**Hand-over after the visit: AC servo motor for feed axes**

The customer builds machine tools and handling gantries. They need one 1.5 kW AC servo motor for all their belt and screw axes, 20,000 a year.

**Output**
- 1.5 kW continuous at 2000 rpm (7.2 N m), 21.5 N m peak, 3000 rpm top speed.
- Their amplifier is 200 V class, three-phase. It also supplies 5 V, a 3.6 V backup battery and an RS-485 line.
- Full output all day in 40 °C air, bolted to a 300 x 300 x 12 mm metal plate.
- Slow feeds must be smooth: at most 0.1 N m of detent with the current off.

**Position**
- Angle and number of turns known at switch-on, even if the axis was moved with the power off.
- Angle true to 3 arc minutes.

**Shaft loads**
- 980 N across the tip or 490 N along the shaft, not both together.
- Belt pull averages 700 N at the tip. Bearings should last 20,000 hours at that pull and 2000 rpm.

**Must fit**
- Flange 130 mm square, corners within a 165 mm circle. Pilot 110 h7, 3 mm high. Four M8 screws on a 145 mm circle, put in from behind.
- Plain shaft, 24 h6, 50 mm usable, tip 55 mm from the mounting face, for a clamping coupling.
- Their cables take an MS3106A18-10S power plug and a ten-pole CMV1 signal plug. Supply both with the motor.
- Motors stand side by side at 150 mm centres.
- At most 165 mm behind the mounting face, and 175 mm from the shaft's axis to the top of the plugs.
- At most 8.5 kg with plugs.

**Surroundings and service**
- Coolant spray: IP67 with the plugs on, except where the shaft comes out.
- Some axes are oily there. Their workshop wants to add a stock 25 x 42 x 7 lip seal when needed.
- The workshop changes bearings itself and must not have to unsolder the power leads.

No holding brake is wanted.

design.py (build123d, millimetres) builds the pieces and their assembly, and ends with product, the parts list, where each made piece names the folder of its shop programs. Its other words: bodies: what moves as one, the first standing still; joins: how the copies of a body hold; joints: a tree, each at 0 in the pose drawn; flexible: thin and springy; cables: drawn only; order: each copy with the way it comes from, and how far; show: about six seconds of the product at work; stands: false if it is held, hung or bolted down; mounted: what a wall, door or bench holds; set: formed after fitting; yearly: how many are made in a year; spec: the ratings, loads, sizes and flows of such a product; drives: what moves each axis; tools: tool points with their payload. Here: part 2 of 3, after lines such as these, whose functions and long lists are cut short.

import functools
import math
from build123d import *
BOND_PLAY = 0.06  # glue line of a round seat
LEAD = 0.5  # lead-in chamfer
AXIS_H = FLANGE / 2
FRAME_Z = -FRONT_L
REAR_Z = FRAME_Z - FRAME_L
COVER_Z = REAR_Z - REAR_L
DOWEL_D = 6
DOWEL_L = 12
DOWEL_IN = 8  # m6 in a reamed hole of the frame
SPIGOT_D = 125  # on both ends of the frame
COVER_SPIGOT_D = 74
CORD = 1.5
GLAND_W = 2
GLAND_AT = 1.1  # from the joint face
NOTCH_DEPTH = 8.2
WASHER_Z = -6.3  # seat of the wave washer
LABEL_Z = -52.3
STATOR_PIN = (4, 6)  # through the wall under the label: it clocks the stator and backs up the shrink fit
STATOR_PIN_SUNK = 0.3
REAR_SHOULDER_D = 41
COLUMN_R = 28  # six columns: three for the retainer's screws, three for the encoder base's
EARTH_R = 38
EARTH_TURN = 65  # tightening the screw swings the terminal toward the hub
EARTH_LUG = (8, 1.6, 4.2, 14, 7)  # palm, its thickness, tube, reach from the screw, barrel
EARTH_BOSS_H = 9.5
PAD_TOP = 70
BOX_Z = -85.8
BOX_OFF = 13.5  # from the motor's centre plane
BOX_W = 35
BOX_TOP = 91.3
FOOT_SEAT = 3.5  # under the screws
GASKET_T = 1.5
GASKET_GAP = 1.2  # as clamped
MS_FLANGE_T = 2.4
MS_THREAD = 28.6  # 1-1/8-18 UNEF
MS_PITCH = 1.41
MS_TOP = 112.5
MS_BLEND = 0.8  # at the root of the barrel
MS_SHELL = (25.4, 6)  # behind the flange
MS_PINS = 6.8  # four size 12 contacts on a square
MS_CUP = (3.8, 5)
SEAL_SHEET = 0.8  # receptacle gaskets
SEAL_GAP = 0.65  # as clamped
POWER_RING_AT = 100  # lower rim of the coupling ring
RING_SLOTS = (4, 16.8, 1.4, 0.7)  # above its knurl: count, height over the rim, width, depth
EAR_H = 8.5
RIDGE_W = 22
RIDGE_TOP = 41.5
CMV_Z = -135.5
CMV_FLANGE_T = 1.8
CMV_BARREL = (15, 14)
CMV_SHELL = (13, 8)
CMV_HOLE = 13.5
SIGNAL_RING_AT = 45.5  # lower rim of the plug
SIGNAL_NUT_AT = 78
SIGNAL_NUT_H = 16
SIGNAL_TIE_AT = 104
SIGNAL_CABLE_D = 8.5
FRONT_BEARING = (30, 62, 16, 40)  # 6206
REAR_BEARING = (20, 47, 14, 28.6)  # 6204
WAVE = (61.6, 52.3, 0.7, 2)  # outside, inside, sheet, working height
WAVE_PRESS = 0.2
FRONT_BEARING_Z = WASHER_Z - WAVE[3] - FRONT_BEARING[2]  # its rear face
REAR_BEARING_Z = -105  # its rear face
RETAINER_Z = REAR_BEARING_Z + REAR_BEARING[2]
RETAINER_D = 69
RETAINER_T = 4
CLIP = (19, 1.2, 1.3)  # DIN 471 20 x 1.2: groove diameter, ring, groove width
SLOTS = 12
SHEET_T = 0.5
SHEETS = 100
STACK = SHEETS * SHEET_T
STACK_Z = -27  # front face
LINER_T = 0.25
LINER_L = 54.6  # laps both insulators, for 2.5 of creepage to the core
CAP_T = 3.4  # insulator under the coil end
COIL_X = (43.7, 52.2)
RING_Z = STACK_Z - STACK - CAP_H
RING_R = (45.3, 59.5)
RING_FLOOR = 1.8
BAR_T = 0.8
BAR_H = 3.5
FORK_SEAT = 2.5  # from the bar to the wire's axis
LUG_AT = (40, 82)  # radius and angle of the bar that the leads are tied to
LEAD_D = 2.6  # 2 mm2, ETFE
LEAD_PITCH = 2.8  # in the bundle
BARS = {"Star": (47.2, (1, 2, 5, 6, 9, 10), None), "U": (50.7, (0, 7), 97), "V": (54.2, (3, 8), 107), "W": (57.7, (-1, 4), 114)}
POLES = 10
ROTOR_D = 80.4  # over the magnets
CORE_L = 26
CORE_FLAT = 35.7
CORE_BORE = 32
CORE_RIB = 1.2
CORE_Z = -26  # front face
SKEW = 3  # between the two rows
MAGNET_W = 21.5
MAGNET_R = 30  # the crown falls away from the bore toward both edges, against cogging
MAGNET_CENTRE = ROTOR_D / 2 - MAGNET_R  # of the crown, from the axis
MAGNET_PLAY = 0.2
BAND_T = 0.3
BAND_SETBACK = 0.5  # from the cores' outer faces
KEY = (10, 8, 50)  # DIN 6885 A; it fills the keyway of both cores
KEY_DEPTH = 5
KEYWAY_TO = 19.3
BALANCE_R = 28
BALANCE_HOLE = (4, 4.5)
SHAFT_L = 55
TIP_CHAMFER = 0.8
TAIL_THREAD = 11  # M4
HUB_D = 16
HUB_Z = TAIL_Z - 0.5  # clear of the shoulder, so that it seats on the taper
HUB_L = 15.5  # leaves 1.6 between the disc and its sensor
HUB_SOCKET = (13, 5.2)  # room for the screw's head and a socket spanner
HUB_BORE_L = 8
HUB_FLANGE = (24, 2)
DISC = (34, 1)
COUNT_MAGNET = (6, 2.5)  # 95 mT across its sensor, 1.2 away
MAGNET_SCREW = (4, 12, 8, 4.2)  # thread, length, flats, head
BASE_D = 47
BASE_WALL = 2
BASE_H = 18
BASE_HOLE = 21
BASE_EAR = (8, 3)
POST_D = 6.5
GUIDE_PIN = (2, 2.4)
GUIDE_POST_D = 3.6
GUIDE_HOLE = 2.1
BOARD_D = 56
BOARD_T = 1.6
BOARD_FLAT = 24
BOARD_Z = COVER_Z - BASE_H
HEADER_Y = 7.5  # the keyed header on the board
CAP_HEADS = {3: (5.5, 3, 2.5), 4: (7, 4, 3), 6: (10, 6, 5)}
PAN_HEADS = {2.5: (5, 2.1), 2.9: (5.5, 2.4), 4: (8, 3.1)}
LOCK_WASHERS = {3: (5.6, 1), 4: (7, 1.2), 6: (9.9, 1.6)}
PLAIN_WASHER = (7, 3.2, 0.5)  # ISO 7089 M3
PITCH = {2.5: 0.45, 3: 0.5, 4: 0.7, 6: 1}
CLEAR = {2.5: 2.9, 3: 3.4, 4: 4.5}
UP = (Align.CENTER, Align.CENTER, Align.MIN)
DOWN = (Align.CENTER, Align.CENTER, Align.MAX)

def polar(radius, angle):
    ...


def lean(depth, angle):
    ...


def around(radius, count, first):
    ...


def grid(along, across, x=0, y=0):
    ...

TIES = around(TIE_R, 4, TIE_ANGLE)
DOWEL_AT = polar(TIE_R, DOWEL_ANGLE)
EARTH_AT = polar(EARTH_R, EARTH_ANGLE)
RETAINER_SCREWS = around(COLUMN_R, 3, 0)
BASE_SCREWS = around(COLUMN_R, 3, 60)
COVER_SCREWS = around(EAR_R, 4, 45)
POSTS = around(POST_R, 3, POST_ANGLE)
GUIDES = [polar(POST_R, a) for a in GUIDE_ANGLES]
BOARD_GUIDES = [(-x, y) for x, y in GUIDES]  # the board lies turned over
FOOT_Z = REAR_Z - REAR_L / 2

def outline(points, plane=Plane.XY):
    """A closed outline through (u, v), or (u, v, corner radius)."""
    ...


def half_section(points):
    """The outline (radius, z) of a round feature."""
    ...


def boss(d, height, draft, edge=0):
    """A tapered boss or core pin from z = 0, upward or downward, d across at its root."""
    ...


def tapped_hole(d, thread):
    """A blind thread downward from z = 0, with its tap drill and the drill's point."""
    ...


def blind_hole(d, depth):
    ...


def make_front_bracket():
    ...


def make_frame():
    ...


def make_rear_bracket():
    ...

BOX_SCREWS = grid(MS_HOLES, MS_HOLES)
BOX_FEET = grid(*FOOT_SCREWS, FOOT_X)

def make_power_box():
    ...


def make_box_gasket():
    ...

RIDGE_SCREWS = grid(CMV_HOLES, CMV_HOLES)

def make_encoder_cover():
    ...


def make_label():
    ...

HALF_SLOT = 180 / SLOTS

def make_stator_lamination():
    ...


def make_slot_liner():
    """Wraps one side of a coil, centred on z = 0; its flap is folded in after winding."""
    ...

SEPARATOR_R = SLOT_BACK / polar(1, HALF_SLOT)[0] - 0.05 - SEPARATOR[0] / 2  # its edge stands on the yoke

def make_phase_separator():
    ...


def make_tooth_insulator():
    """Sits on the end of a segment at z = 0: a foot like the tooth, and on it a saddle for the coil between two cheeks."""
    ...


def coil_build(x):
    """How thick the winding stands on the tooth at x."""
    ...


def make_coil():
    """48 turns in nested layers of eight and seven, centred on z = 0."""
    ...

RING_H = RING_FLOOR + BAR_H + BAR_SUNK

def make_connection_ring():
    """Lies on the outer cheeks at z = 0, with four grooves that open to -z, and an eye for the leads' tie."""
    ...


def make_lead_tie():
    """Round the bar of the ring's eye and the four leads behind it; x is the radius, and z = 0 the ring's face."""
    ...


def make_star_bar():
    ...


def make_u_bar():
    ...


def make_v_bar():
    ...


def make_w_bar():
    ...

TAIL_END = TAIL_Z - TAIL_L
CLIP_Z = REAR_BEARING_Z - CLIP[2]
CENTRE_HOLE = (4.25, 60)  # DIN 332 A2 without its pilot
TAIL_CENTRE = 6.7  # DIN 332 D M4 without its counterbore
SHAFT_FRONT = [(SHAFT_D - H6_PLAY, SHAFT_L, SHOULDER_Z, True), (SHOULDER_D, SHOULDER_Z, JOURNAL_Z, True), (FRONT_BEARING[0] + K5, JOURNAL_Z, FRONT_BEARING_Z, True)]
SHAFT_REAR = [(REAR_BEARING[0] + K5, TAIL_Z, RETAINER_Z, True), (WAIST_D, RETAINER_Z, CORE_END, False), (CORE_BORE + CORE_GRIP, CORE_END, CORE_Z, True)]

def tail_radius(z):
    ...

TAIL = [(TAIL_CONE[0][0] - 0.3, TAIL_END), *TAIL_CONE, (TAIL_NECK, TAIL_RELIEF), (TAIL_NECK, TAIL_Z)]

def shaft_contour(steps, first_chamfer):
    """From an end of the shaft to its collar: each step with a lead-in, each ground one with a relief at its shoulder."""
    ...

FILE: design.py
def make_shaft():
    centre = CENTRE_HOLE[0] / 2
    with BuildPart() as shaft:
        tip = [(0, SHAFT_L - centre / lean(1, CENTRE_HOLE[1] / 2)), (centre, SHAFT_L)]
        revolve(half_section([*tip, *shaft_contour(SHAFT_FRONT, TIP_CHAMFER), *shaft_contour(SHAFT_REAR, LEAD)[::-1], *TAIL[::-1], (0, TAIL_END)]), Axis.Z)
        with BuildSketch(Plane.XY.offset(CLIP_Z)):
            Circle(REAR_BEARING[0])
            Circle(CLIP[0] / 2, mode=Mode.SUBTRACT)
        extrude(amount=CLIP[2], mode=Mode.SUBTRACT)
        with BuildSketch(Plane.YZ.offset(CORE_BORE / 2 - KEY_DEPTH)):
            with Locations((0, CORE_Z - CORE_L)):
                SlotOverall(KEY[2], KEY[0], rotation=90)
        extrude(amount=KEY[1], mode=Mode.SUBTRACT)
        with Locations(Location((0, 0, TAIL_END), (180, 0, 0))):
            add(tapped_hole(4, TAIL_THREAD), mode=Mode.SUBTRACT)
            add(boss(TAIL_CENTRE, -TAIL_CENTRE / 2, CENTRE_HOLE[1] / 2), mode=Mode.SUBTRACT)
    return shaft.part


@functools.cache
def core_outline():
    """Ten flats with a rib between each two; the first flat lies half the skew from the keyway."""
    half, corners = MAGNET_W / 2 + MAGNET_PLAY, []
    for k in range(POLES):
        turn = Rot(0, 0, SKEW / 2 + k * 360 / POLES)
        for x, y, radius in ((CORE_FLAT + CORE_RIB, -half, 0.5), (CORE_FLAT, -half, 0.25), (CORE_FLAT, half, 0.25), (CORE_FLAT + CORE_RIB, half, 0.5)):
            at = (turn * Pos(x, y)).position
            corners.append((at.X, at.Y, radius))
    return outline(corners)


def core_bore(d):
    with BuildSketch() as bore:
        Circle(d / 2)
        with Locations((KEYWAY_TO, 0)):
            RectangleRounded(KEYWAY_TO, KEY[0] + 0.1, 0.3, align=(Align.MAX, Align.CENTER))
    return bore.sketch


def make_rotor_core():
    with BuildPart() as core:
        extrude(core_outline(), amount=CORE_L, dir=(0, 0, 1))
        extrude(core_bore(CORE_BORE), amount=CORE_L, dir=(0, 0, 1), mode=Mode.SUBTRACT)
        for z, way in ((0, 1), (CORE_L, -1)):
            with Locations((0, 0, z)):
                add(boss(CORE_BORE + 2 * LEAD, way * 2 * LEAD, 45), mode=Mode.SUBTRACT)
        with Locations((-BALANCE_R, 0, CORE_L)):
            add(blind_hole(*BALANCE_HOLE), mode=Mode.SUBTRACT)
    return core.part


def make_magnet():
    with BuildPart() as magnet:
        with BuildSketch(Plane.XY.offset(MAGNET_PLAY / 2)) as loaf:
            with Locations((CORE_FLAT, 0)):
                Rectangle(ROTOR_D, MAGNET_W, align=(Align.MIN, Align.CENTER))
            with Locations((MAGNET_CENTRE, 0)):
                Circle(MAGNET_R, mode=Mode.INTERSECT)
            fillet(loaf.vertices(), 0.3)
        extrude(amount=CORE_L - MAGNET_PLAY)
    return magnet.part


def ring(outside, inside, height, edge=0):
    with BuildPart() as part:
        with BuildSketch():
            Circle(outside / 2)
            Circle(inside / 2, mode=Mode.SUBTRACT)
        extrude(amount=height)
        if edge:
            chamfer(part.edges().filter_by(GeomType.CIRCLE), edge)
    return part.part


def make_rotor_band():
    """Wound taut, it lies on the crowns of each row and runs straight from one to the next; the rows meet at z = 0."""
    with BuildPart() as band:
        for side in (-1, 1):
            with BuildSketch():
                centres = RegularPolygon(MAGNET_CENTRE, POLES, rotation=side * SKEW / 2, mode=Mode.PRIVATE)
                offset(centres, MAGNET_R + BAND_T, mode=Mode.ADD)
                offset(centres, MAGNET_R, mode=Mode.SUBTRACT)
            extrude(amount=CORE_L - BAND_SETBACK, dir=(0, 0, side))
    return band.part


def make_key():
    with BuildPart() as key:
        with BuildSketch():
            SlotOverall(KEY[2], KEY[0])
        extrude(amount=KEY[1])
        chamfer(key.edges().group_by(Axis.Z)[0] + key.edges().group_by(Axis.Z)[-1], LEAD)
    return key.part


RACE = (6, 1.2)  # width and depth of the groove that the balls run in


def inner_ring(bearing):
    bore, _, width, outside = bearing
    side = [(bore / 2, 0.5), (bore / 2 + 0.5, 0), (outside / 2, 0), (outside / 2, (width - RACE[0]) / 2)]
    with BuildPart() as part:
        revolve(half_section([*side, (outside / 2 - 1.5 * RACE[1], width / 2, 4), *[(x, width - z) for x, z in side[::-1]]]), Axis.Z)
    return part.part


def outer_ring(bearing):
    """With its row of balls, and its seals, which stand back from the faces."""
    _, outside, width, inner = bearing
    r, lip, gap = outside / 2, 0.435 * outside, inner / 2 + 0.03
    side = [(r, 0.5), (r - 0.5, 0), (lip, 0), (lip, 0.4), (gap, 0.4), (gap, (width - RACE[0]) / 2)]
    with BuildPart() as part:
        revolve(half_section([*side, (gap - 1.5 * RACE[1], width / 2, 4), *[(x, width - z) for x, z in side[::-1]]]), Axis.Z)
    return part.part


def make_front_bearing_inner():
    return inner_ring(FRONT_BEARING)


def make_front_bearing_outer():
    return outer_ring(FRONT_BEARING)


def make_rear_bearing_inner():
    return inner_ring(REAR_BEARING)


def make_rear_bearing_outer():
    return outer_ring(REAR_BEARING)


def make_wave_washer():
    outside, inside, sheet, high = WAVE
    wave = (high + WAVE_PRESS - sheet) / 2
    rims = [Edge.make_spline([(*polar(d / 2, a), wave + wave * math.cos(math.radians(3 * a))) for a in range(0, 360, 10)], periodic=True) for d in (inside, outside)]
    with BuildPart() as washer:
        extrude(Face.make_surface_from_curves(*rims), amount=sheet, dir=(0, 0, 1))
    return washer.part


def make_circlip():
    inner, width, lug, gap = CLIP[0] / 2, 2.6, 4, 3.6
    across = (gap + lug) / 2
    with BuildPart() as clip:
        with BuildSketch() as flat:
            with Locations((0, 0.2 * width)):
                Circle(inner + 0.8 * width)
            with Locations((-across, -0.6 * inner), (across, -0.6 * inner)):
                Rectangle(lug, inner + lug, align=(Align.CENTER, Align.MAX))
            Circle(inner + lug, mode=Mode.INTERSECT)
            Circle(inner, mode=Mode.SUBTRACT)
            Rectangle(gap, inner + 2 * lug, align=(Align.CENTER, Align.MAX), mode=Mode.SUBTRACT)
            fillet(flat.vertices(), 0.4)
            down = math.sqrt((inner + lug / 2) ** 2 - across**2)
            with Locations((-across, -down), (across, -down)):
                Circle(1, mode=Mode.SUBTRACT)
        extrude(amount=CLIP[1])
    return clip.part


def make_bearing_retainer():
    with BuildPart() as plate:
        with BuildSketch():
            Circle(RETAINER_D / 2)
            Circle(REAR_SHOULDER_D / 2, mode=Mode.SUBTRACT)
            with Locations(RETAINER_SCREWS):
                Circle(CLEAR[4] / 2, mode=Mode.SUBTRACT)
        extrude(amount=RETAINER_T)
    return plate.part



DISC_SEAT = DISC[1] - HUB_L
SCREW_SEAT = HUB_SOCKET[1] - HUB_L
HUB_SHAFT_SIDE = [(HUB_D / 2 - 0.3, 0), (HUB_D / 2, -0.3), (HUB_D / 2, DISC_SEAT + HUB_FLANGE[1]), (HUB_FLANGE[0] / 2, DISC_SEAT + HUB_FLANGE[1])]
HUB_DISC_SIDE = [((HUB_D - BOND_PLAY) / 2 - 0.3, -HUB_L), ((HUB_D - BOND_PLAY) / 2, 0.3 - HUB_L), ((HUB_D - BOND_PLAY) / 2, DISC_SEAT), (HUB_FLANGE[0] / 2, DISC_SEAT)]
HUB_BORE = [(tail_radius(HUB_Z) + 0.3, 0), (tail_radius(HUB_Z - 0.3), -0.3), (tail_radius(HUB_Z - HUB_BORE_L), -HUB_BORE_L), (CLEAR[4] / 2, -HUB_BORE_L)]
HUB_POCKET = [(HUB_SOCKET[0] / 2 + 0.3, -HUB_L), (HUB_SOCKET[0] / 2, 0.3 - HUB_L), (HUB_SOCKET[0] / 2, SCREW_SEAT), (CLEAR[4] / 2, SCREW_SEAT)]


def make_encoder_hub():
    """Seats on the shaft's taper; its mouth is at z = 0."""
    with BuildPart() as hub:
        revolve(half_section(HUB_SHAFT_SIDE + HUB_DISC_SIDE[::-1] + HUB_POCKET + HUB_BORE[::-1]), Axis.Z)
    return hub.part


def make_code_disc():
    return ring(DISC[0], HUB_D, DISC[1], 0.1)


MAGNET_SEAT = MAGNET_SCREW[3] - COUNT_MAGNET[1]
MAGNET_POCKET = COUNT_MAGNET[0] + 0.15
SCREW_BLANK = MAGNET_SCREW[0] - 0.65 * PITCH[MAGNET_SCREW[0]]  # before the thread is rolled
RUN_OUT = 1.5 * PITCH[MAGNET_SCREW[0]]


def make_magnet_screw():
    """Clamps the hub, and carries the counting magnet on the axis; its head bears on z = 0."""
    d, length, flats, head = MAGNET_SCREW
    with BuildPart() as screw:
        with BuildSketch():
            RegularPolygon(flats / 2, 6, major_radius=False)
        extrude(amount=head)
        shank = [(0, 0), (SCREW_BLANK / 2, 0), (SCREW_BLANK / 2, -RUN_OUT), (d / 2, -RUN_OUT), (d / 2, LEAD - length), (d / 2 - LEAD, -length), (0, -length)]
        revolve(half_section(shank), Axis.Z)
        with Locations((0, 0, MAGNET_SEAT)):
            Cylinder(MAGNET_POCKET / 2, COUNT_MAGNET[1], align=UP, mode=Mode.SUBTRACT)
    return screw.part


def make_counting_magnet():
    with BuildPart() as magnet:
        Cylinder(COUNT_MAGNET[0] / 2, COUNT_MAGNET[1], align=UP)
        chamfer(magnet.edges().filter_by(GeomType.CIRCLE), 0.15)
    return magnet.part


BASE_PILOT_H = 2
# The turned pilot and the pins put the sensor within 0.1 of its track, with nothing to adjust; the pilot's bore is cut in one chucking with the bearing's seat.
BASE_PLAY = 0.1
BASE_STOCK = 0.3  # on the pilot as moulded
BASE_PILOT_R = (REAR_SHOULDER_D - BASE_PLAY) / 2
BASE_PILOT = [(BASE_PILOT_R - 0.4, BASE_PILOT_H), (BASE_PILOT_R, BASE_PILOT_H - 0.4), (BASE_PILOT_R, 0), (BASE_PILOT_R + 1, 0)]
POST_HOLE = (2.4, 9.5)  # for a 2.9 thread-forming screw


def base_moulding():
    """A cup round the disc: it seats on the rear bracket at z = 0, with a pilot in its bore, and carries the board on three posts and two pins."""
    r, pilot, rim = BASE_D / 2, BASE_PILOT_R + BASE_STOCK, 2.5 - BASE_H
    slope = lean(-rim, 1)
    section = [
        (BASE_HOLE / 2, 0), (pilot - BASE_WALL, 0), (pilot - BASE_WALL + 0.1, BASE_PILOT_H), (pilot - 0.1, BASE_PILOT_H), (pilot, 0),
        (r, 0), (r - slope, rim), (r - BASE_WALL, rim), (r - BASE_WALL - slope, -BASE_WALL, 1), (BASE_HOLE / 2 + 0.05, -BASE_WALL),
    ]
    with BuildPart() as base:
        revolve(half_section(section), Axis.Z)
        with BuildSketch(Plane.XY.rotated((180, 0, 0))):
            with PolarLocations(COLUMN_R - 2, 3, 60):
                RectangleRounded(BASE_EAR[0] + 4, BASE_EAR[0], 2.5)
            Circle(r - 1, mode=Mode.SUBTRACT)
        extrude(amount=BASE_EAR[1], taper=1)
        with Locations(POSTS):
            add(boss(POST_D + 0.3, -BASE_H, 0.7))
            add(boss(POST_D - 3, POST_HOLE[1] + 1.5 - BASE_H, 1, 0.5), mode=Mode.SUBTRACT)
        with Locations(GUIDES):
            add(boss(GUIDE_POST_D + 0.3, -BASE_H, 0.7))
        with Locations([(*at, -BASE_H) for at in GUIDES]):
            add(boss(GUIDE_PIN[0], -GUIDE_PIN[1], 0.5, 0.6))
        with Locations([(*at, -BASE_H) for at in POSTS]):
            add(boss(POST_HOLE[0] + 0.05, POST_HOLE[1], 0.6), mode=Mode.SUBTRACT)
        with Locations(BASE_SCREWS):
            Hole(CLEAR[3] / 2)
    return base.part


def make_encoder_base():
    with BuildPart() as base:
        add(base_moulding())
        revolve(half_section([*BASE_PILOT, (BASE_PILOT[-1][0], BASE_PILOT_H)]), Axis.Z, mode=Mode.SUBTRACT)
    return base.part


BOARD_HOLE = 3.2


def make_encoder_board():
    """The sensors hang under it; the flat clears the receptacle."""
    with BuildPart() as board:
        with BuildSketch():
            Circle(BOARD_D / 2)
            with Locations((0, BOARD_FLAT)):
                Rectangle(BOARD_D, BOARD_D, align=(Align.CENTER, Align.MIN), mode=Mode.SUBTRACT)
            with Locations(POSTS):
                Circle(BOARD_HOLE / 2, mode=Mode.SUBTRACT)
            with Locations(BOARD_GUIDES):
                Circle(GUIDE_HOLE / 2, mode=Mode.SUBTRACT)
        extrude(amount=BOARD_T)
    return board.part


HEADER_PITCH = 1.25  # JST GH
HEADER_MOUTH = HEADER_Y + 2.6
HARNESS_PLUG = (8.75, 2.9, 3.3)
HARNESS_Z = BOARD_Z - BOARD_T - 2.2
HARNESS_X = [(pin - 2.5) * HEADER_PITCH for pin in range(6)]
SIGNAL_WIRE_D = 0.9


def make_harness_plug():
    """From the header's mouth at y = 0, with its wires at z = 0."""
    width, length, height = HARNESS_PLUG
    with BuildPart() as plug:  # only what stands out of the header
        Box(width, length, height, align=(Align.CENTER, Align.MIN, Align.CENTER))
        with Locations((0, 0, -height / 2)):  # the latch's thumb pad
            Box(width / 2, length - 0.5, 0.8, align=(Align.CENTER, Align.MIN, Align.MAX))
        with BuildSketch(Plane.XZ), Locations([(x, 0) for x in HARNESS_X]):
            Circle(SIGNAL_WIRE_D / 2 + 0.05)
        extrude(amount=-length, mode=Mode.SUBTRACT)
    return plug.part


# ---------------------------------------------------------------- connectors: z is up, from the flange's underside

MS_Z = BOX_TOP + SEAL_GAP
CMV_SEAT = RIDGE_TOP + SEAL_GAP
MS_CONTACTS = grid(MS_PINS, MS_PINS)
CMV_CONTACTS = around(3.6, 8, 22.5) + [(-1.2, 0), (1.2, 0)]
CMV_CUP = (1.3, 3.5)


def square_flange(width, corner, holes, hole_d, bore=0):
    with BuildSketch() as flange:
        RectangleRounded(width, width, corner)
        with Locations(holes):
            Circle(hole_d / 2, mode=Mode.SUBTRACT)
        if bore:
            Circle(bore / 2, mode=Mode.SUBTRACT)
    return flange.sketch


def make_power_gasket():
    with BuildPart() as gasket:
        extrude(square_flange(BOX_W - 0.4, 3, BOX_SCREWS, CLEAR[3], MS_THREAD), amount=SEAL_SHEET)
    return gasket.part


def make_power_receptacle():
    top, r = MS_TOP - MS_Z, MS_THREAD / 2
    with BuildPart() as shell:
        extrude(square_flange(BOX_W - 0.4, 3, BOX_SCREWS, 3.2), amount=MS_FLANGE_T)
        barrel = [(0, -MS_SHELL[1]), (MS_SHELL[0] / 2, -MS_SHELL[1]), (MS_SHELL[0] / 2, 0), (r + 1, 0), (r + 1, MS_FLANGE_T), (r, MS_FLANGE_T, MS_BLEND), (r, top - 0.8), (r - 0.8, top), (r - 2.2, top), (r - 2.2, 6), (0, 6)]
        revolve(half_section(barrel), Axis.Z)
        with Locations([(*at, 6) for at in MS_CONTACTS]):  # pins and solder cups
            Cylinder(1.2, 11, align=UP)
        with Locations([(*at, -MS_SHELL[1]) for at in MS_CONTACTS]):
            Cylinder(MS_CUP[0] / 2, MS_CUP[1], align=DOWN)
        with Locations((r - 2.2, 0, 6)):  # the key
            Box(2, 1.6, top - 7, align=UP)
    return shell.part


POWER_PLUG_TOP = 81  # with the longest plug and clamp
POWER_CABLE_D = 12


def make_power_plug():
    """The plug's barrel enters the receptacle; its end bell and cable clamp stand above the ring."""
    top, r = MS_TOP - MS_Z, MS_THREAD / 2
    with BuildPart() as plug:
        section = [
            (0, 6.5), (r - 2.8, 6.5), (r - 2.3, 7), (r - 2.3, top), (r - 0.6, top), (r - 0.6, top + 2), (r - 1.5, top + 2), (r - 1.5, top + 7), (r + 0.7, top + 7), (r + 0.7, top + 20, 1.5),
            (r - 2, top + 25), (r - 2, top + 30), (r + 0.2, top + 30), (r + 0.2, POWER_PLUG_TOP - 4, 1), (9, POWER_PLUG_TOP - 4), (8, POWER_PLUG_TOP), (POWER_CABLE_D / 2, POWER_PLUG_TOP),
            (POWER_CABLE_D / 2, top + 25), (0, top + 25),
        ]
        revolve(half_section(section), Axis.Z)
        with Locations([(*at, 6.5) for at in MS_CONTACTS]):
            Cylinder(1.25, 11.5, align=UP, mode=Mode.SUBTRACT)
        with Locations((r - 2.2, 0, 6)):
            Box(2.4, 1.9, top - 6.5, align=UP, mode=Mode.SUBTRACT)
    return plug.part


def make_power_plug_ring():
    low, top, r = POWER_RING_AT - MS_Z, MS_TOP - MS_Z, MS_THREAD / 2
    with BuildPart() as nut:
        section = [(r, low), (15.7, low), (16, low + 0.3), (16, low + 5), (17, low + 5.5), (17, low + 14.5), (16, low + 15), (16, top + 6.3), (15.5, top + 6.8), (r - 1.4, top + 6.8), (r - 1.4, top + 2), (r, top + 2)]
        revolve(half_section(section), Axis.Z)
        with BuildSketch(Plane.XY.offset(low + 5)):  # straight knurl
            with PolarLocations(17, 90):
                Rectangle(0.65, 0.65, rotation=45)
        extrude(amount=10, mode=Mode.SUBTRACT)
        count, above, width, depth = RING_SLOTS
        with Locations((0, 0, low + above)), PolarLocations(16 - depth, count, -20):
            Box(2 * depth, 12, width, align=(Align.MIN, Align.CENTER, Align.MIN), mode=Mode.SUBTRACT)
    return nut.part


def make_encoder_gasket():
    with BuildPart() as gasket:
        extrude(square_flange(RIDGE_W, 2.5, RIDGE_SCREWS, CLEAR[2.5], CMV_HOLE), amount=SEAL_SHEET)
    return gasket.part


def make_encoder_receptacle():
    r, top = CMV_BARREL[0] / 2, CMV_BARREL[1]
    with BuildPart() as shell:
        extrude(square_flange(RIDGE_W, 2.5, RIDGE_SCREWS, 2.7), amount=CMV_FLANGE_T)
        barrel = [
            (0, -CMV_SHELL[1]), (CMV_SHELL[0] / 2, -CMV_SHELL[1]), (CMV_SHELL[0] / 2, 0), (r, 0), (r, 6), (r - 0.5, 6.3), (r - 0.5, 8), (r, 8.3), (r, top - 0.6), (r - 0.6, top),
            (r - 1.5, top), (r - 1.5, 4), (0, 4),
        ]
        revolve(half_section(barrel), Axis.Z)  # with the groove that the plug's latch takes
        with Locations([(*at, -CMV_SHELL[1]) for at in CMV_CONTACTS]):
            Cylinder(CMV_CUP[0] / 2, CMV_CUP[1], align=DOWN)
        with Locations((r - 1.5, 0, 4)):  # the key
            Box(1.4, 1.2, top - 5, align=UP)
    return shell.part


def make_encoder_plug():
    """One-touch coupling ring, collar and end bell with spanner flats."""
    r, top = CMV_BARREL[0] / 2, CMV_BARREL[1]
    low, nut = SIGNAL_RING_AT - CMV_SEAT, SIGNAL_NUT_AT - CMV_SEAT
    with BuildPart() as plug:
        section = [
            (r + 0.05, low), (8.3, low), (8.5, low + 2), (10, low + 3.5), (10, low + 12), (10.5, low + 12.3), (10.5, low + 16), (9, low + 16.8), (9, nut), (8, nut), (8, nut + 9), (SIGNAL_CABLE_D / 2, nut + 9),
            (SIGNAL_CABLE_D / 2, top + 10), (0, top + 10), (0, 4.5), (r - 1.9, 4.5), (r - 1.6, 4.8), (r - 1.6, top), (r + 0.05, top), (r + 0.05, 8.1), (r - 0.3, 7.9), (r - 0.3, 6.9), (r + 0.05, 6.3),
        ]
        revolve(half_section(section), Axis.Z)
        with Locations((r - 1.5, 0, 4)):
            Box(1.8, 1.5, top - 4.5, align=UP, mode=Mode.SUBTRACT)
        with BuildSketch(Plane.XY.offset(low + 5)):  # grip
            with PolarLocations(10, 36):
                Rectangle(0.5, 0.5, rotation=45)
        extrude(amount=3, mode=Mode.SUBTRACT)
        for z, height, flat, count in ((low + 12.3, 4.5, 9.7, 2), (low + 17, nut - low - 17, 8, 6)):
            with Locations((0, 0, z)), PolarLocations(flat, count, -25):
                Box(3, 12, height, align=(Align.MIN, Align.CENTER, Align.MIN), mode=Mode.SUBTRACT)
    return plug.part


def make_encoder_plug_nut():
    """Gland nut with flats, and a tongue to tie the cable to."""
    cable, tongue = SIGNAL_CABLE_D / 2, SIGNAL_TIE_AT - SIGNAL_NUT_AT + 5
    with BuildPart() as nut:
        revolve(half_section([(8, 0), (10.7, 0, 0.5), (10.7, SIGNAL_NUT_H, 1.2), (cable + 0.3, SIGNAL_NUT_H), (cable + 0.3, 10), (8, 10)]), Axis.Z)
        with Locations((0, 0, 7)), PolarLocations(9.8, 6, -65):
            Box(3, 12, SIGNAL_NUT_H, align=(Align.MIN, Align.CENTER, Align.MIN), mode=Mode.SUBTRACT)
        with BuildSketch(Plane.XY.offset(SIGNAL_NUT_H)):
            with BuildLine():
                CenterArc((0, 0), cable + 1.15, -95, 100)
            trace(line_width=1.3)
        extrude(amount=tongue - SIGNAL_NUT_H, dir=(0, 0, 1))
    return nut.part


def make_cable_tie():
    inner = SIGNAL_CABLE_D / 2 + 1.8
    with BuildPart() as tie:
        add(ring(2 * inner + 2, 2 * inner, 3.6))
        with Locations(Location((*polar(inner + 2, 60), -0.7), 60)):
            Box(3.6, 4.5, 5, align=UP)
    return tie.part


def make_earth_terminal():
    palm, thick, tube, end, barrel = EARTH_LUG
    with BuildPart() as lug:
        with BuildSketch():
            Circle(palm / 2)
            Rectangle(palm / 2 + 0.1, palm, align=(Align.MIN, Align.CENTER))
            Circle(4.3 / 2, mode=Mode.SUBTRACT)
        extrude(amount=thick)
        with BuildSketch(Plane.YZ.offset(palm / 2)), Locations((0, thick / 2)):
            RectangleRounded(palm, thick, 0.3)
        with BuildSketch(Plane.YZ.offset(end - barrel)), Locations((0, tube / 2)):
            RectangleRounded(tube, tube, tube / 2 - 0.02)
        loft()
        with BuildSketch(Plane.YZ.offset(end - barrel)), Locations((0, tube / 2)):
            Circle(tube / 2)
            Circle(2.6 / 2, mode=Mode.SUBTRACT)
        extrude(amount=barrel)
    return lug.part


# ---------------------------------------------------------------- fasteners and seals


def cap_screw(d, length):
    head, height, key = CAP_HEADS[d]
    tip = min(0.12 * d, 0.6)
    with BuildPart() as screw:
        revolve(half_section([(0, -length), (d / 2 - tip, -length), (d / 2, tip - length), (d / 2, 0), (head / 2, 0), (head / 2, 0.9 * height), (0.45 * head, height), (0, height)]), Axis.Z)
        with BuildSketch(Plane.XY.offset(height)):
            RegularPolygon(key / 2, 6, major_radius=False)
        extrude(amount=-0.55 * height, mode=Mode.SUBTRACT)
    return screw.part


def pan_screw(d, length, pointed=False):
    head, height = PAN_HEADS[d]
    tip = [(0.3, -length), (d / 2, 0.8 * d - length)] if pointed else [(0.38 * d, -length), (d / 2, 0.12 * d - length)]
    with BuildPart() as screw:
        revolve(half_section([(0, -length), *tip, (d / 2, 0), (head / 2, 0), (head / 2, height, 0.55 * height), (0, height)]), Axis.Z)
        with BuildSketch(Plane.XY.offset(height)):
            Rectangle(head / 2, head / 8)
            Rectangle(head / 8, head / 2)
        extrude(amount=-0.6 * height, mode=Mode.SUBTRACT)
    return screw.part


def lock_washer(d):
    outside, thick = LOCK_WASHERS[d]
    with BuildPart() as washer:
        add(ring(outside, d + 0.1, thick))
        with Locations(Location((outside / 2, 0, thick / 2), (30, 0, 0))):
            Box(outside, 0.3, 4 * thick, mode=Mode.SUBTRACT)
    return washer.part


def o_ring(spigot):
    with BuildPart() as seal:
        Torus((spigot - CORD) / 2, CORD / 2)
    return seal.part


def dowel(d, length):
    with BuildPart() as pin:
        Cylinder(d / 2, length, align=UP)
        chamfer(pin.edges().filter_by(GeomType.CIRCLE), 0.4)
    return pin.part


def make_dowel():
    return dowel(DOWEL_D, DOWEL_L)


def make_stator_pin():
    return dowel(*STATOR_PIN)


# ---------------------------------------------------------------- assembly

MOTOR = Location(Plane((0, 0, AXIS_H), x_dir=(0, 1, 0), z_dir=(1, 0, 0)))
BOX = Pos(BOX_Z, BOX_OFF, AXIS_H + PAD_TOP)
POWER = Pos(BOX_Z, BOX_OFF, AXIS_H + MS_Z)
SIGNAL = Pos(CMV_Z, 0, AXIS_H + CMV_SEAT)
OVER = Rot(180, 0, 0)


def station(z, at=(0, 0), turn=0):
    return MOTOR * Pos(*at, z) * Rot(0, 0, turn)


TEETH = [k * 360 / SLOTS for k in range(SLOTS)]
STACK_MID = STACK_Z - STACK / 2
CORES = [station(CORE_Z - CORE_L), station(CORE_Z - CORE_L) * OVER]
GLAND_MID = GLAND_AT + GLAND_W / 2
EARTH_Z = COVER_Z + EARTH_BOSS_H
FRONT_SEATS = [station(-NOTCH_DEPTH, at) for at in TIES]
REAR_SEATS = [station(COVER_Z, at) * OVER for at in TIES]
RETAINER_SEATS = [station(RETAINER_Z + RETAINER_T, at) for at in RETAINER_SCREWS]
COVER_SEATS = [station(COVER_Z - EAR_H, at) * OVER for at in COVER_SCREWS]
BOX_SEATS = [BOX * Pos(*at, FOOT_SEAT) for at in BOX_FEET]
POWER_SEATS = [POWER * Pos(*at, MS_FLANGE_T) for at in BOX_SCREWS]
BASE_SEATS = [station(COVER_Z - BASE_EAR[1] - PLAIN_WASHER[2], at) * OVER for at in BASE_SCREWS]
EARTH_SEAT = station(EARTH_Z + EARTH_LUG[1], EARTH_AT)
HUB_SEAT = station(HUB_Z + SCREW_SEAT) * OVER


def on_washer(seat, d):
    return seat * Pos(0, 0, LOCK_WASHERS[d][1])


if __name__ == "__main__":
    lamination, liner, insulator, coil = make_stator_lamination(), make_slot_liner(), make_tooth_insulator(), make_coil()
    separator, core, magnet, frame_seal = make_phase_separator(), make_rotor_core(), make_magnet(), o_ring(SPIGOT_D)
    m6_washer, m4_washer, m3_washer, plain_washer = lock_washer(6), lock_washer(4), lock_washer(3), ring(*PLAIN_WASHER)
    front_screw, rear_screw, retainer_screw, cover_screw = cap_screw(6, 25), cap_screw(6, 40), cap_screw(4, 16), cap_screw(4, 16)

    m3_screw, board_screw, ridge_screw = cap_screw(3, 10), pan_screw(2.9, 9.5, True), pan_screw(2.5, 6)
    assembly = Compound(children=[
        station(0) * make_front_bracket(),  # Front bracket-1
        station(FRAME_Z) * make_frame(),  # Frame-1
        station(REAR_Z) * make_rear_bracket(),  # Rear bracket-1
        station(COVER_Z) * make_encoder_cover(),  # Encoder cover-1
        BOX * make_power_box(),  # Power box-1
        Pos(FOOT_Z, BOX_OFF, AXIS_H + PAD_TOP - (GASKET_GAP + GASKET_T) / 2) * make_box_gasket(),  # Box gasket-1
        Pos(LABEL_Z, -AXIS_H, AXIS_H) * Rot(90, 0, 0) * make_label(),  # Label-1
        *[station(STACK_Z - (k + 1) * SHEET_T, turn=a) * lamination for a in TEETH for k in range(SHEETS)],  # Stator lamination
        *[station(STACK_MID, turn=a) * Rot(flip, 0, 0) * liner for a in TEETH for flip in (0, 180)],  # Slot liner
        *[station(STACK_MID, turn=a) * Rot(flip, 0, 0) * Pos(0, 0, STACK / 2) * insulator for a in TEETH for flip in (0, 180)],  # Tooth insulator
        *[station(STACK_MID, turn=a) * coil for a in TEETH],  # Coil
        *[station(STACK_MID, turn=a + HALF_SLOT) * Pos(SEPARATOR_R, LINER_T / 2) * Rot(90, 0, 0) * separator for a in TEETH[1::2]],  # Phase separator
        station(RING_Z) * make_connection_ring(),  # Connection ring-1
        station(RING_Z - RING_FLOOR) * make_star_bar(),  # Star bar-1
        station(RING_Z - RING_FLOOR) * make_u_bar(),  # U bar-1
        station(RING_Z - RING_FLOOR) * make_v_bar(),  # V bar-1
        station(RING_Z - RING_FLOOR) * make_w_bar(),  # W bar-1
        station(RING_Z, turn=LUG_AT[1]) * make_lead_tie(),  # Lead tie-1
        station(0) * make_shaft(),  # Shaft-1
        station(CORE_Z - CORE_L, (CORE_BORE / 2 - KEY_DEPTH, 0)) * Rot(0, 90, 0) * make_key(),  # Key-1
        *[place * core for place in CORES],  # Rotor core
        *[place * Rot(0, 0, SKEW / 2 + k * 360 / POLES) * magnet for place in CORES for k in range(POLES)],  # Magnet
        station(CORE_Z - CORE_L) * make_rotor_band(),  # Rotor band-1
        station(FRONT_BEARING_Z) * make_front_bearing_inner(),  # Front bearing inner-1
        station(FRONT_BEARING_Z) * make_front_bearing_outer(),  # Front bearing outer-1
        station(WASHER_Z - WAVE[3]) * make_wave_washer(),  # Wave washer-1
        station(REAR_BEARING_Z) * make_rear_bearing_inner(),  # Rear bearing inner-1
        station(REAR_BEARING_Z) * make_rear_bearing_outer(),  # Rear bearing outer-1
        station(REAR_BEARING_Z - CLIP[1]) * make_circlip(),  # Circlip-1
        station(RETAINER_Z) * make_bearing_retainer(),  # Bearing retainer-1
        station(HUB_Z) * make_encoder_hub(),  # Encoder hub-1
        station(HUB_Z - HUB_L) * make_code_disc(),  # Code disc-1
        on_washer(HUB_SEAT, 4) * make_magnet_screw(),  # Magnet screw-1
        on_washer(HUB_SEAT, 4) * Pos(0, 0, MAGNET_SEAT) * make_counting_magnet(),  # Counting magnet-1
        station(COVER_Z) * make_encoder_base(),  # Encoder base-1
        station(BOARD_Z) * Rot(0, 180, 0) * make_encoder_board(),  # Encoder board-1
        station(HARNESS_Z, (0, HEADER_MOUTH)) * make_harness_plug(),  # Harness plug-1
        *[station(z) * frame_seal for z in (FRAME_Z + GLAND_MID, REAR_Z - GLAND_MID)],  # Frame O-ring
        station(COVER_Z - GLAND_MID) * o_ring(COVER_SPIGOT_D),  # Cover O-ring-1
        station(REAR_Z + DOWEL_IN, DOWEL_AT) * OVER * make_dowel(),  # Dowel-1
        station(LABEL_Z, (STATOR_PIN_SUNK - AXIS_H, 0)) * Rot(0, 90, 0) * make_stator_pin(),  # Stator pin-1
        station(EARTH_Z, EARTH_AT, EARTH_TURN) * make_earth_terminal(),  # Earth terminal-1
        on_washer(EARTH_SEAT, 4) * pan_screw(4, 8),  # Earth screw-1
        POWER * Pos(0, 0, -(SEAL_GAP + SEAL_SHEET) / 2) * make_power_gasket(),  # Power gasket-1
        POWER * make_power_receptacle(),  # Power receptacle-1
        POWER * make_power_plug(),  # Power plug-1
        POWER * make_power_plug_ring(),  # Power plug ring-1
        SIGNAL * Pos(0, 0, -(SEAL_GAP + SEAL_SHEET) / 2) * make_encoder_gasket(),  # Encoder gasket-1
        SIGNAL * make_encoder_receptacle(),  # Encoder receptacle-1
        SIGNAL * make_encoder_plug(),  # Encoder plug-1
        Pos(CMV_Z, 0, AXIS_H + SIGNAL_NUT_AT) * make_encoder_plug_nut(),  # Encoder plug nut-1
        Pos(CMV_Z, 0, AXIS_H + SIGNAL_TIE_AT) * make_cable_tie(),  # Cable tie-1
        *[seat * m6_washer for seat in FRONT_SEATS + REAR_SEATS],  # M6 washer
        *[seat * m4_washer for seat in RETAINER_SEATS + COVER_SEATS + [EARTH_SEAT, HUB_SEAT]],  # M4 washer
        *[seat * m3_washer for seat in BOX_SEATS + POWER_SEATS + BASE_SEATS],  # M3 washer
        *[seat * Pos(0, 0, -PLAIN_WASHER[2]) * plain_washer for seat in BASE_SEATS],  # Plain washer
        *[on_washer(seat, 6) * front_screw for seat in FRONT_SEATS],  # Front screw
        *[on_washer(seat, 6) * rear_screw for seat in REAR_SEATS],  # Rear screw
        *[on_washer(seat, 4) * retainer_screw for seat in RETAINER_SEATS],  # Retainer screw
        *[on_washer(seat, 4) * cover_screw for seat in COVER_SEATS],  # Cover screw
        *[on_washer(seat, 3) * m3_screw for seat in BOX_SEATS + POWER_SEATS],  # Box screw
        *[on_washer(seat, 3) * m3_screw for seat in BASE_SEATS],  # Base screw
        *[station(BOARD_Z - BOARD_T, at) * OVER * board_screw for at in POSTS],  # Board screw
        *[SIGNAL * Pos(*at, CMV_FLANGE_T) * ridge_screw for at in RIDGE_SCREWS],  # Receptacle screw
    ])


def copies(name, count, first=1):
    return [f"{name}-{k}" for k in range(first, first + count)]


def spot(x, y, z):
    """A point of the motor's own frame, in the product's."""
    return [round(z, 2), round(x, 2), round(AXIS_H + y, 2)]


def way(x, y, z):
    return [round(z, 3), round(x, 3), round(y, 3)]


def outward(angle):
    return way(*polar(1, angle), 0)


def wire(d, colour, *points):
    return {"d": d, "finish": colour, "through": [["housing", *point] for point in points]}


FORWARD, REARWARD, ABOVE = [1, 0, 0], [-1, 0, 0], [0, 0, 1]
FORK_Z = RING_Z - RING_FLOOR - BAR_H - FORK_SEAT
TAIL_R = RING_R[0] - 0.8  # the coil ends rise inside the connection ring
BEND = 3.5


def coil_start(tooth, radius):
    """From the coil's inner layer up past the ring, and outward through its bar's fork."""
    a, top = tooth * 360 / SLOTS, STACK_Z - STACK - CAP_T - coil_build(COIL_X[0])
    end = max(radius + BAR_T / 2, TAIL_R + BEND)
    points = [(spot(*polar(TAIL_R, a), top), REARWARD), (spot(*polar(TAIL_R, a), FORK_Z + BEND), REARWARD), (spot(*polar(TAIL_R + BEND, a), FORK_Z), outward(a))]
    if end > TAIL_R + BEND:
        points.append((spot(*polar(end, a), FORK_Z), outward(a)))
    return wire(1.1, "copper", *points)


def coil_link(pair):
    """Two neighbouring coils are wound from one length of wire: here it crosses over, behind the liners, without a joint."""
    a, z = (2 * pair + 0.5) * 360 / SLOTS, STACK_MID - LINER_L / 2 - 5
    return wire(1.1, "copper", *[(spot(*polar(50, a + side * 3), z), outward(a + side * 3 + 90)) for side in (-1, 1)])


LOOP_BEND = 10.5  # of the leads' inner lane
OVER_RING = (55.5, 2.7)  # the leads' front row passes the ring's rim at this height, so far behind it
LEAD_WINDOW = (3.6, (-91.2, -95.2))  # in the gasket's window: the lanes' pitch, and both rows


def power_lead(colour, lane, row, contact, *start):
    """Through the tie, two by two, and up through the gasket to a solder cup. With the tie slack, the loop lets the receptacle be lifted for soldering."""
    along, across = MS_CONTACTS[contact]
    tie = (*polar(LUG_AT[0] + (0.5 - lane) * LEAD_PITCH, LUG_AT[1]), RING_Z - RING_H - LEAD_D / 2 - row * LEAD_PITCH)
    x, y = polar(LUG_AT[0] + LEAD_PITCH / 2 + LOOP_BEND, LUG_AT[1])
    x += LOOP_BEND + lane * LEAD_PITCH
    behind = RING_Z - RING_H - OVER_RING[1] - row * LEAD_PITCH
    window = (BOX_OFF + 1 + lane * LEAD_WINDOW[0], PAD_TOP - GASKET_GAP / 2, LEAD_WINDOW[1][row])
    cup = (BOX_OFF + across, MS_Z - MS_SHELL[1] - MS_CUP[1], BOX_Z + along)
    slope = way(*(Vector(cup) - Vector(window)).normalized())
    return wire(LEAD_D, colour, *start, (spot(*tie), outward(LUG_AT[1] - 90)), (spot(x, y, behind), ABOVE), (spot(x, OVER_RING[0], behind), ABOVE), (spot(*window), slope), (spot(*cup), slope))


def from_fork(phase):
    """Where the insulation ends; the strands lie in the fork."""
    radius, _, angle = BARS[phase]
    return spot(*polar(radius - BAR_T / 2, angle), FORK_Z), outward(angle + 180)


def from_earth():
    """Out of the terminal's barrel, and over a rib."""
    end, z = Vector(EARTH_AT) + Vector(polar(EARTH_LUG[3], EARTH_TURN)), EARTH_Z + EARTH_LUG[2] / 2
    return (spot(end.X, end.Y, z), outward(EARTH_TURN)), (spot(*polar(EARTH_R, 120), z), outward(25))


LOOP_R = 13  # the harness's service loop
LOOP_DEPTHS = (2.5, 6, 9, 9.5)  # behind the plug, after each quarter turn


def signal_wire(pin, contact, colour):
    """One full turn behind the board lets the cover come off far enough to reach the plug."""
    along, across = CMV_CONTACTS[contact]
    x, y = HARNESS_X[pin], HEADER_MOUTH + HARNESS_PLUG[1]
    points = [(spot(x, HEADER_MOUTH, HARNESS_Z), ABOVE), (spot(x, y, HARNESS_Z), ABOVE)]
    for quarter, depth in enumerate(LOOP_DEPTHS, 1):
        u, v = polar(LOOP_R + x, 90 * quarter)
        points.append((spot(u - LOOP_R, y + v, HARNESS_Z - depth), way(*polar(1, 90 * quarter + 90), 0)))
    return wire(SIGNAL_WIRE_D, colour, *points, (spot(across, CMV_SEAT - CMV_SHELL[1] - CMV_CUP[1], CMV_Z + along), ABOVE))


def put(names, side=None, travel=30, **more):
    return {"put": [names] if isinstance(names, str) else names, **({"from": side, "travel": travel} if side else {}), **more}


def screwed(washers, screws, side, travel):
    return [put(washers, side, 10), put(screws, side, travel)]


def bolt(size, name):
    return {"bought": size, "finish": name}


def washer(d):
    return {"bought": f"spring lock washer M{d}, DIN 7980, square section, {d + 0.1} x {LOCK_WASHERS[d][0]} x {LOCK_WASHERS[d][1]}", "material": "spring steel", "finish": "zinc steel"}


def thread(male, d, pitch, z0, z1):
    return {"male": male, "d": d, "pitch": pitch, "from": [0, 0, z0], "to": [0, 0, z1]}


STACKS = [copies("Stator lamination", SHEETS, k * SHEETS + 1) for k in range(SLOTS)]
BAR_COPIES = [f"{phase} bar-1" for phase in BARS]
ROTOR = [
    "Shaft-1", "Key-1", *copies("Rotor core", 2), *copies("Magnet", 2 * POLES), "Rotor band-1", "Front bearing inner-1", "Rear bearing inner-1", "Circlip-1",
    "Encoder hub-1", "Code disc-1", "Counting magnet-1", "Magnet screw-1", "M4 washer-9",
]
FRONT_BEARING_NAME = "deep-groove ball bearing 6206-2RS, 30 x 62 x 16"
POWER_PLUG_NAME = "sealed straight plug CE05-6A18-10SD-D-BSS with cable clamp CE3057-10A-1-D, 4 poles, 500 V 23 A, IP67"
SIGNAL_PLUG_NAME = "one-touch straight plug CMV1-SP10S, 10 poles"

product = {
    "name": "AC servo motor, 1.5 kW, 130 mm flange",
    "yearly": 20000,
    "pieces": {
        "Front bracket": {"folder": "front_bracket", "material": "aluminium A380", "finish": "black paint", "inside": "aluminium"},  # the mounting face and the pilot are masked and stay bright
        "Frame": {"folder": "frame", "material": "aluminium 6063-T6", "finish": "black paint"},
        "Rear bracket": {"folder": "rear_bracket", "material": "aluminium A380", "finish": "black paint"},
        "Encoder cover": {"folder": "encoder_cover", "material": "aluminium A380", "finish": "dark grey paint"},
        "Power box": {"folder": "power_box", "material": "aluminium A380", "finish": "black paint"},
        "Box gasket": {"folder": "box_gasket", "material": "rubber NBR", "finish": "black rubber"},
        "Label": {"folder": "label", "material": "PET", "finish": "white plastic"},
        "Stator lamination": {"folder": "stator_lamination", "material": "electrical steel M400-50A", "finish": "steel"},
        "Slot liner": {"folder": "slot_liner", "material": "PET", "finish": "white plastic", "set": True},
        "Phase separator": {"folder": "phase_separator", "material": "PET", "finish": "white plastic"},
        "Tooth insulator": {"folder": "tooth_insulator", "material": "PBT-GF30 V0", "finish": "white plastic"},
        # only the wire of a coil and the yarn of the band are bought; the maker winds both
        "Coil": {"bought": "enamelled copper wire 1.0 mm, class F, 7.6 m, 48 turns wound on the tooth", "material": "copper", "finish": "copper", "grams": 56},
        "Connection ring": {"folder": "connection_ring", "material": "PBT-GF30 V0", "finish": "black plastic"},
        **{f"{phase} bar": {"folder": f"{phase.lower()}_bar", "material": "copper", "finish": "tin"} for phase in BARS},
        "Shaft": {"folder": "shaft", "material": "steel C45", "finish": "bright steel"},
        "Key": {"bought": "parallel key DIN6885 A 10 x 8 x 50, steel C45", "material": "steel C45", "finish": "steel"},
        "Rotor core": {"folder": "rotor_core", "material": "sintered steel", "finish": "steel"},  # soft magnetic iron with 0.45 % phosphorus
        "Magnet": {"bought": "loaf magnet NdFeB N42SH, 25.8 x 21.5 x 4.5, crown R30", "material": "neodymium magnet", "finish": "nickel", "grams": 16},
        "Rotor band": {"bought": "aramid yarn with epoxy, wound 0.3 thick", "material": "aramid yarn", "finish": "#c9a53a plastic", "grams": 5},
        "Front bearing inner": {"bought": FRONT_BEARING_NAME, "material": "bearing steel 100Cr6", "finish": "bright steel", "grams": 60},
        "Front bearing outer": {"bought": FRONT_BEARING_NAME, "material": "bearing steel 100Cr6", "finish": "bright steel", "grams": 140},
        "Rear bearing inner": {"bought": "BEARING 6204", "grams": 32},  # the sealed 6204-2RS
        "Rear bearing outer": {"bought": "BEARING 6204", "grams": 74},
        "Wave washer": {"bought": "wave spring washer for bearing 6206, 61.6 x 52.3 x 0.7, free height 4, 120 N at 2", "material": "spring steel", "finish": "bright steel", "grams": 4.6, "flexible": True},
        "Circlip": {"bought": "shaft circlip DIN 471 20 x 1.2, groove 19 x 1.3", "material": "spring steel", "finish": "blackened spring steel", "grams": 1.3},
        "Bearing retainer": {"folder": "bearing_retainer", "material": "mild steel S235", "finish": "zinc steel"},
        "Encoder hub": {"folder": "encoder_hub", "material": "aluminium 6061-T6", "finish": "aluminium"},
        "Code disc": {"bought": "reflective code disc for iC-PZ2656, chrome on glass, 34 x 16 x 1, 324 lines and an absolute track at R13.5", "material": "glass", "finish": "chrome", "grams": 1.8},
        "Magnet screw": {"folder": "magnet_screw", "material": "stainless steel 316", "finish": "stainless steel", "threads": [thread(True, MAGNET_SCREW[0], PITCH[MAGNET_SCREW[0]], -RUN_OUT, -MAGNET_SCREW[1])]},
        "Counting magnet": {"bought": "disc magnet 6 x 2.5, magnetised across, neodymium N35H", "material": "neodymium magnet", "finish": "nickel", "grams": 0.5},
        "Encoder base": {"folder": "encoder_base", "material": "PPS-GF40", "finish": "black plastic"},
        "Encoder board": {"folder": "encoder_board", "material": "FR4", "finish": "green"},
        "Harness plug": {"bought": "latching crimp plug JST GHR-06V-S, 6 poles, 1 A", "material": "PBT", "finish": "white plastic", "grams": 0.2},
        "Frame O-ring": {"bought": "ORING 122x1.5", "material": "rubber NBR"},
        "Cover O-ring": {"bought": "ORING 71x1.5", "material": "rubber NBR"},
        "Dowel": {"bought": f"ISO2338 {DOWEL_D}x{DOWEL_L}"},
        "Stator pin": {"bought": f"ISO2338 {STATOR_PIN[0]}x{STATOR_PIN[1]}"},
        "Lead tie": {"bought": "nylon tie strap 2.5 x 100, PA46 for 150 C, 80 N", "material": "PA6", "finish": "white plastic", "grams": 0.1, "flexible": True},
        "Earth terminal": {"bought": "bare ring terminal 2.5 mm2, M4", "material": "copper, tinned", "finish": "tin", "grams": 1.2},
        "Power gasket": {"bought": "flange gasket for MS3102 shell 18, 0.8 thick", "material": "rubber NBR", "finish": "black rubber"},
        "Power receptacle": {
            "bought": "box receptacle MS3102A18-10P, 4 poles, 500 V 23 A", "material": "aluminium", "finish": "#26262a paint", "grams": 30,
            "threads": [thread(True, MS_THREAD, MS_PITCH, MS_TOP - MS_Z, MS_FLANGE_T + 2)],
        },
        "Power plug": {"bought": POWER_PLUG_NAME, "material": "aluminium", "finish": "#4a4a40 paint", "grams": 85},
        "Power plug ring": {
            "bought": POWER_PLUG_NAME, "material": "aluminium", "finish": "#4a4a40 paint", "grams": 12,
            "threads": [thread(False, MS_THREAD, MS_PITCH, POWER_RING_AT - MS_Z, MS_TOP - MS_Z + 2)],
        },
        "Encoder gasket": {"bought": "flange gasket for CMV1-R10P, 0.8 thick", "material": "rubber NBR", "finish": "black rubber"},
        "Encoder receptacle": {"bought": "panel receptacle CMV1-R10P, 10 poles, 3 A", "material": "zinc", "finish": "nickel", "grams": 15},
        "Encoder plug": {"bought": SIGNAL_PLUG_NAME, "material": "zinc", "finish": "nickel", "grams": 40},
        "Encoder plug nut": {"bought": SIGNAL_PLUG_NAME, "material": "PA6", "finish": "black plastic", "grams": 4},
        "Cable tie": {"bought": "nylon tie strap 3.6 wide, closed round a 12 mm bundle", "material": "PA6", "finish": "#e6dcb4 plastic", "grams": 0.3},
        **{f"M{d} washer": washer(d) for d in LOCK_WASHERS},
        "Front screw": bolt("ISO4762 M6x25", "zinc steel"),
        "Rear screw": bolt("ISO4762 M6x40", "zinc steel"),
        "Retainer screw": bolt("ISO4762 M4x16", "zinc steel"),
        "Cover screw": bolt("ISO4762 M4x16", "zinc steel"),
        "Box screw": bolt("ISO4762 M3x10", "zinc steel"),
        "Base screw": bolt("ISO4762 M3x10", "zinc steel"),
        "Plain washer": bolt("ISO7089 M3", "zinc steel"),
        "Board screw": bolt("TAPPING 2.9x9.5", "zinc steel"),
        "Receptacle screw": bolt("ISO7045 M2.5x6", "zinc steel"),
        "Earth screw": bolt("ISO7045 M4x8", "zinc steel"),
    },
    "bodies": {"housing": ["Front bracket-1", "Frame-1", "Rear bracket-1"], "rotor": ROTOR},
    "joins": [
        # bonding varnish between the laminations
        *[[a, b, "glue"] for stack in STACKS for a, b in zip(stack, stack[1:])],
        *[[STACKS[k - 1][end], STACKS[k][end], "weld"] for k in range(SLOTS) for end in (0, -1)],
        [STACKS[0][0], "Frame-1", "press"],
        [STACKS[0][SHEETS // 2], "Frame-1", "glue"],
        # impregnating varnish; before it, the wires are fused in the bars' forks
        *[[f"Tooth insulator-{2 * k + 1 + end}", STACKS[k][-end], "glue"] for k in range(SLOTS) for end in (0, 1)],
        *[[f"Slot liner-{2 * k + 1 + side}", f"Coil-{k + 1}", "glue"] for k in range(SLOTS) for side in (0, 1)],
        *[[f"Phase separator-{k + 1}", f"Slot liner-{4 * k + 3}", "glue"] for k in range(SLOTS // 2)],
        *[[f"Coil-{k + 1}", f"Tooth insulator-{2 * k + 1 + end}", "glue"] for k in range(SLOTS) for end in (0, 1)],
        *[["Connection ring-1", f"Tooth insulator-{2 * k + 2}", "glue"] for k in range(SLOTS)],
        *[[bar, "Connection ring-1", "glue"] for bar in BAR_COPIES],
        *[[name, "Shaft-1", "press"] for name in ("Rotor core-1", "Rotor core-2", "Front bearing inner-1", "Rear bearing inner-1")],
        *[[f"Magnet-{k + 1}", f"Rotor core-{k // POLES + 1}", "glue"] for k in range(2 * POLES)],
        *[["Rotor band-1", magnet, "glue"] for magnet in copies("Magnet", 2 * POLES)],
        ["Circlip-1", "Shaft-1", "snap"],
        ["Code disc-1", "Encoder hub-1", "glue"],
        ["Counting magnet-1", "Magnet screw-1", "glue"],
        *[[screw, "Encoder cover-1", "glue"] for screw in copies("Receptacle screw", 4)],  # thread locker
        ["Dowel-1", "Frame-1", "press"],  # m6 in H7 is only a light drive fit; its two blind holes shut it in
        ["Stator pin-1", "Frame-1", "glue"],  # m6 in H7, set in retaining compound, which seals it
        ["Lead tie-1", "Connection ring-1", "tie"],
        ["Box gasket-1", "Rear bracket-1", "glue"],  # its underside is self-adhesive
        ["Label-1", "Frame-1", "glue"],
        ["Encoder plug-1", "Encoder receptacle-1", "snap"],  # it latches when pushed on, and its ring is turned to free it
        ["Cable tie-1", "Encoder plug nut-1", "tie"],
    ],
    "joints": [{"name": "shaft", "type": "hinge", "on": "housing", "moves": "rotor", "at": [0, 0, AXIS_H], "axis": FORWARD}],
    # 96 turns a phase give 0.77 N m/A at the shaft when hot, and 150 V between lines at 3000 rpm; rated at 2000 rpm
    "drives": [{"joint": "shaft", "by": ["Coil-1", "Magnet-1"], "rated": 7.2, "peak": 21.5, "speed": 18000, "brake": False}],
    "tools": [{"on": "Shaft-1", "at": [SHAFT_L, 0, AXIS_H], "payload_kg": 100}],
    # Rails, all from the amplifier, which also holds the fuses, the overload trip, the stop input (safe torque off) and the dynamic brake:
    #   U, V, W: 200 V class PWM, 9.4 A rated, 29 A peak; power plug pins A, B, C; 2 mm2 leads to the bus bars; 1.0 mm wire to the twelve coils
    #   earth: pin D; 2 mm2 lead to its own screw in the rear bracket; bare joint faces and screws take it on to frame, front bracket, box and cover
    #   5 V, 0.15 A and the 3.6 V backup battery: encoder plug; harness to J1 of the encoder board, with the RS-485 pair and the shield
    # The motor has no brake and no fan: its heat leaves through the frame and the flange.
    # The two outer cables run on to the amplifier
    "cables": [
        *[coil_start(tooth, radius) for radius, teeth, _ in BARS.values() for tooth in teeth],
        *[coil_link(pair) for pair in range(SLOTS // 2)],
        power_lead("red plastic", 0, 0, 1, from_fork("U")),
        power_lead("white plastic", 0, 1, 0, from_fork("V")),
        power_lead("black plastic", 1, 1, 3, from_fork("W")),
        power_lead("green plastic", 1, 0, 2, *from_earth()),
        *[signal_wire(pin, contact, f"{colour} plastic") for pin, (contact, colour) in enumerate(zip((6, 7, 4, 3, 0, 1), ("red", "black", "blue", "white", "orange", "green")))],
        wire(SIGNAL_CABLE_D, "black rubber", ([CMV_Z, 0, AXIS_H + CMV_SEAT + CMV_BARREL[1] + 10], ABOVE), ([CMV_Z, 0, AXIS_H + 135], ABOVE)),
        wire(POWER_CABLE_D, "black rubber", ([BOX_Z, BOX_OFF, AXIS_H + MS_TOP + 25], ABOVE), ([BOX_Z, BOX_OFF, AXIS_H + MS_Z + POWER_PLUG_TOP + 12], ABOVE)),
    ],
    # Tightening, N m: M6 8, M4 1.5, the magnet screw 1, M3 0.6; on the receptacles' gaskets, M3 0.4 and M2.5 0.25
    "order": [
        *[{"group": f"tooth {k + 1}", "steps": [
            *[put(sheet, REARWARD, 3) for sheet in STACKS[k]],
            put(f"Slot liner-{2 * k + 1}", outward(TEETH[k] + 90), 15),
            put(f"Slot liner-{2 * k + 2}", outward(TEETH[k] - 90), 15),
            put(f"Tooth insulator-{2 * k + 1}", FORWARD, 10),
            put(f"Tooth insulator-{2 * k + 2}", REARWARD, 10),
            put(f"Coil-{k + 1}", in_place="wound"),
        ]} for k in range(SLOTS)],
        # the two teeth of a pair are wound in one run, swung apart, and then closed
        *[{"group": f"pair {k + 1}", "steps": [put(f"@tooth {2 * k + 1}"), put(f"@tooth {2 * k + 2}", outward(TEETH[2 * k] + HALF_SLOT + 90), 5)]} for k in range(SLOTS // 2)],
        # the pairs are closed round a mandrel and welded; then separators, ring, bars and leads go on, and all is tested and varnished
        {"group": "stator", "steps": [
            *[put(f"@pair {k + 1}", REARWARD, 80) for k in range(SLOTS // 2)],
            put(copies("Phase separator", SLOTS // 2), REARWARD, 70),
            put("Connection ring-1", REARWARD, 15),
            put(BAR_COPIES, REARWARD, 15),
        ]},
        {"group": "rotor", "steps": [
            put("Shaft-1"),
            put("Key-1", outward(0), 15),
            put("Rotor core-1", REARWARD, 95),
            put("Rotor core-2", REARWARD, 70),
            *[put(f"Magnet-{row * POLES + k + 1}", outward(sign * (SKEW / 2 + k * 360 / POLES)), 10) for row, sign in enumerate((1, -1)) for k in range(POLES)],
            put("Rotor band-1", in_place="wound"),  # then it is magnetised, and balanced in two planes
            put(["Front bearing inner-1", "Front bearing outer-1"], FORWARD, 85),
        ]},
        # bearing and retainer go into the open bracket
        {"group": "rear end", "steps": [
            put("Rear bracket-1"),
            put("Earth terminal-1", FORWARD, 30),
            *screwed("M4 washer-8", "Earth screw-1", FORWARD, 30),
            put("Cover O-ring-1", REARWARD, 10),
            put(["Rear bearing inner-1", "Rear bearing outer-1"], FORWARD, 30),
            put("Bearing retainer-1", FORWARD, 15),
            *screwed(copies("M4 washer", 3), copies("Retainer screw", 3), FORWARD, 25),
        ]},
        {"group": "front end", "steps": [put("Front bracket-1"), put("Wave washer-1", REARWARD, 25)]},
        put("Frame-1"),
        put("Dowel-1", REARWARD, 15),
        put("Stator pin-1", outward(180), 10),
        # the core's middle is coated with epoxy, which is then cured in the frame at 100 C, so that the bond is unstressed at running heat
        put("@stator", REARWARD, 80),  # into the hot frame, leads up: the notch of tooth 7 runs on the pin
        put("Frame O-ring-1", FORWARD, 10),
        put("Frame O-ring-2", REARWARD, 10),
        put("@rear end", REARWARD, 40),  # without the rotor: it waits 25 off while the leads are passed through its window
        *screwed(copies("M6 washer", 4, 5), copies("Rear screw", 4), REARWARD, 45),
        put("Box gasket-1", ABOVE, 10),
        put("Power box-1", ABOVE, 20),
        *screwed(copies("M3 washer", 4), copies("Box screw", 4), ABOVE, 30),
        put("Power gasket-1", ABOVE, 10),
        put("Power receptacle-1", ABOVE, 20),  # soldered while lifted
        *screwed(copies("M3 washer", 4, 5), copies("Box screw", 4, 5), ABOVE, 30),
        put("Lead tie-1", in_place="tied"),  # through the stator's empty bore: it draws the slack in, and takes the pull off the forks
        # the rotor rides on a mandrel in its tail's thread, and is pressed home against a tube behind the inner ring;
        # it comes out the same way, and retainer and bearing after it, so that a bearing change leaves the leads alone
        put("@rotor", FORWARD, 110),
        put("Circlip-1", REARWARD, 15),
        put("@front end", FORWARD, 80),
        *screwed(copies("M6 washer", 4), copies("Front screw", 4), FORWARD, 35),
        # with the hub on a master taper, the disc's track is set true to 0.005 under a microscope, and then its glue is cured by light
        {"group": "disc", "steps": [put("Encoder hub-1"), put("Code disc-1", REARWARD, 5)]},
        {"group": "counter", "steps": [put("Magnet screw-1"), put("Counting magnet-1", REARWARD, 8)]},
        put("Encoder base-1", REARWARD, 20),
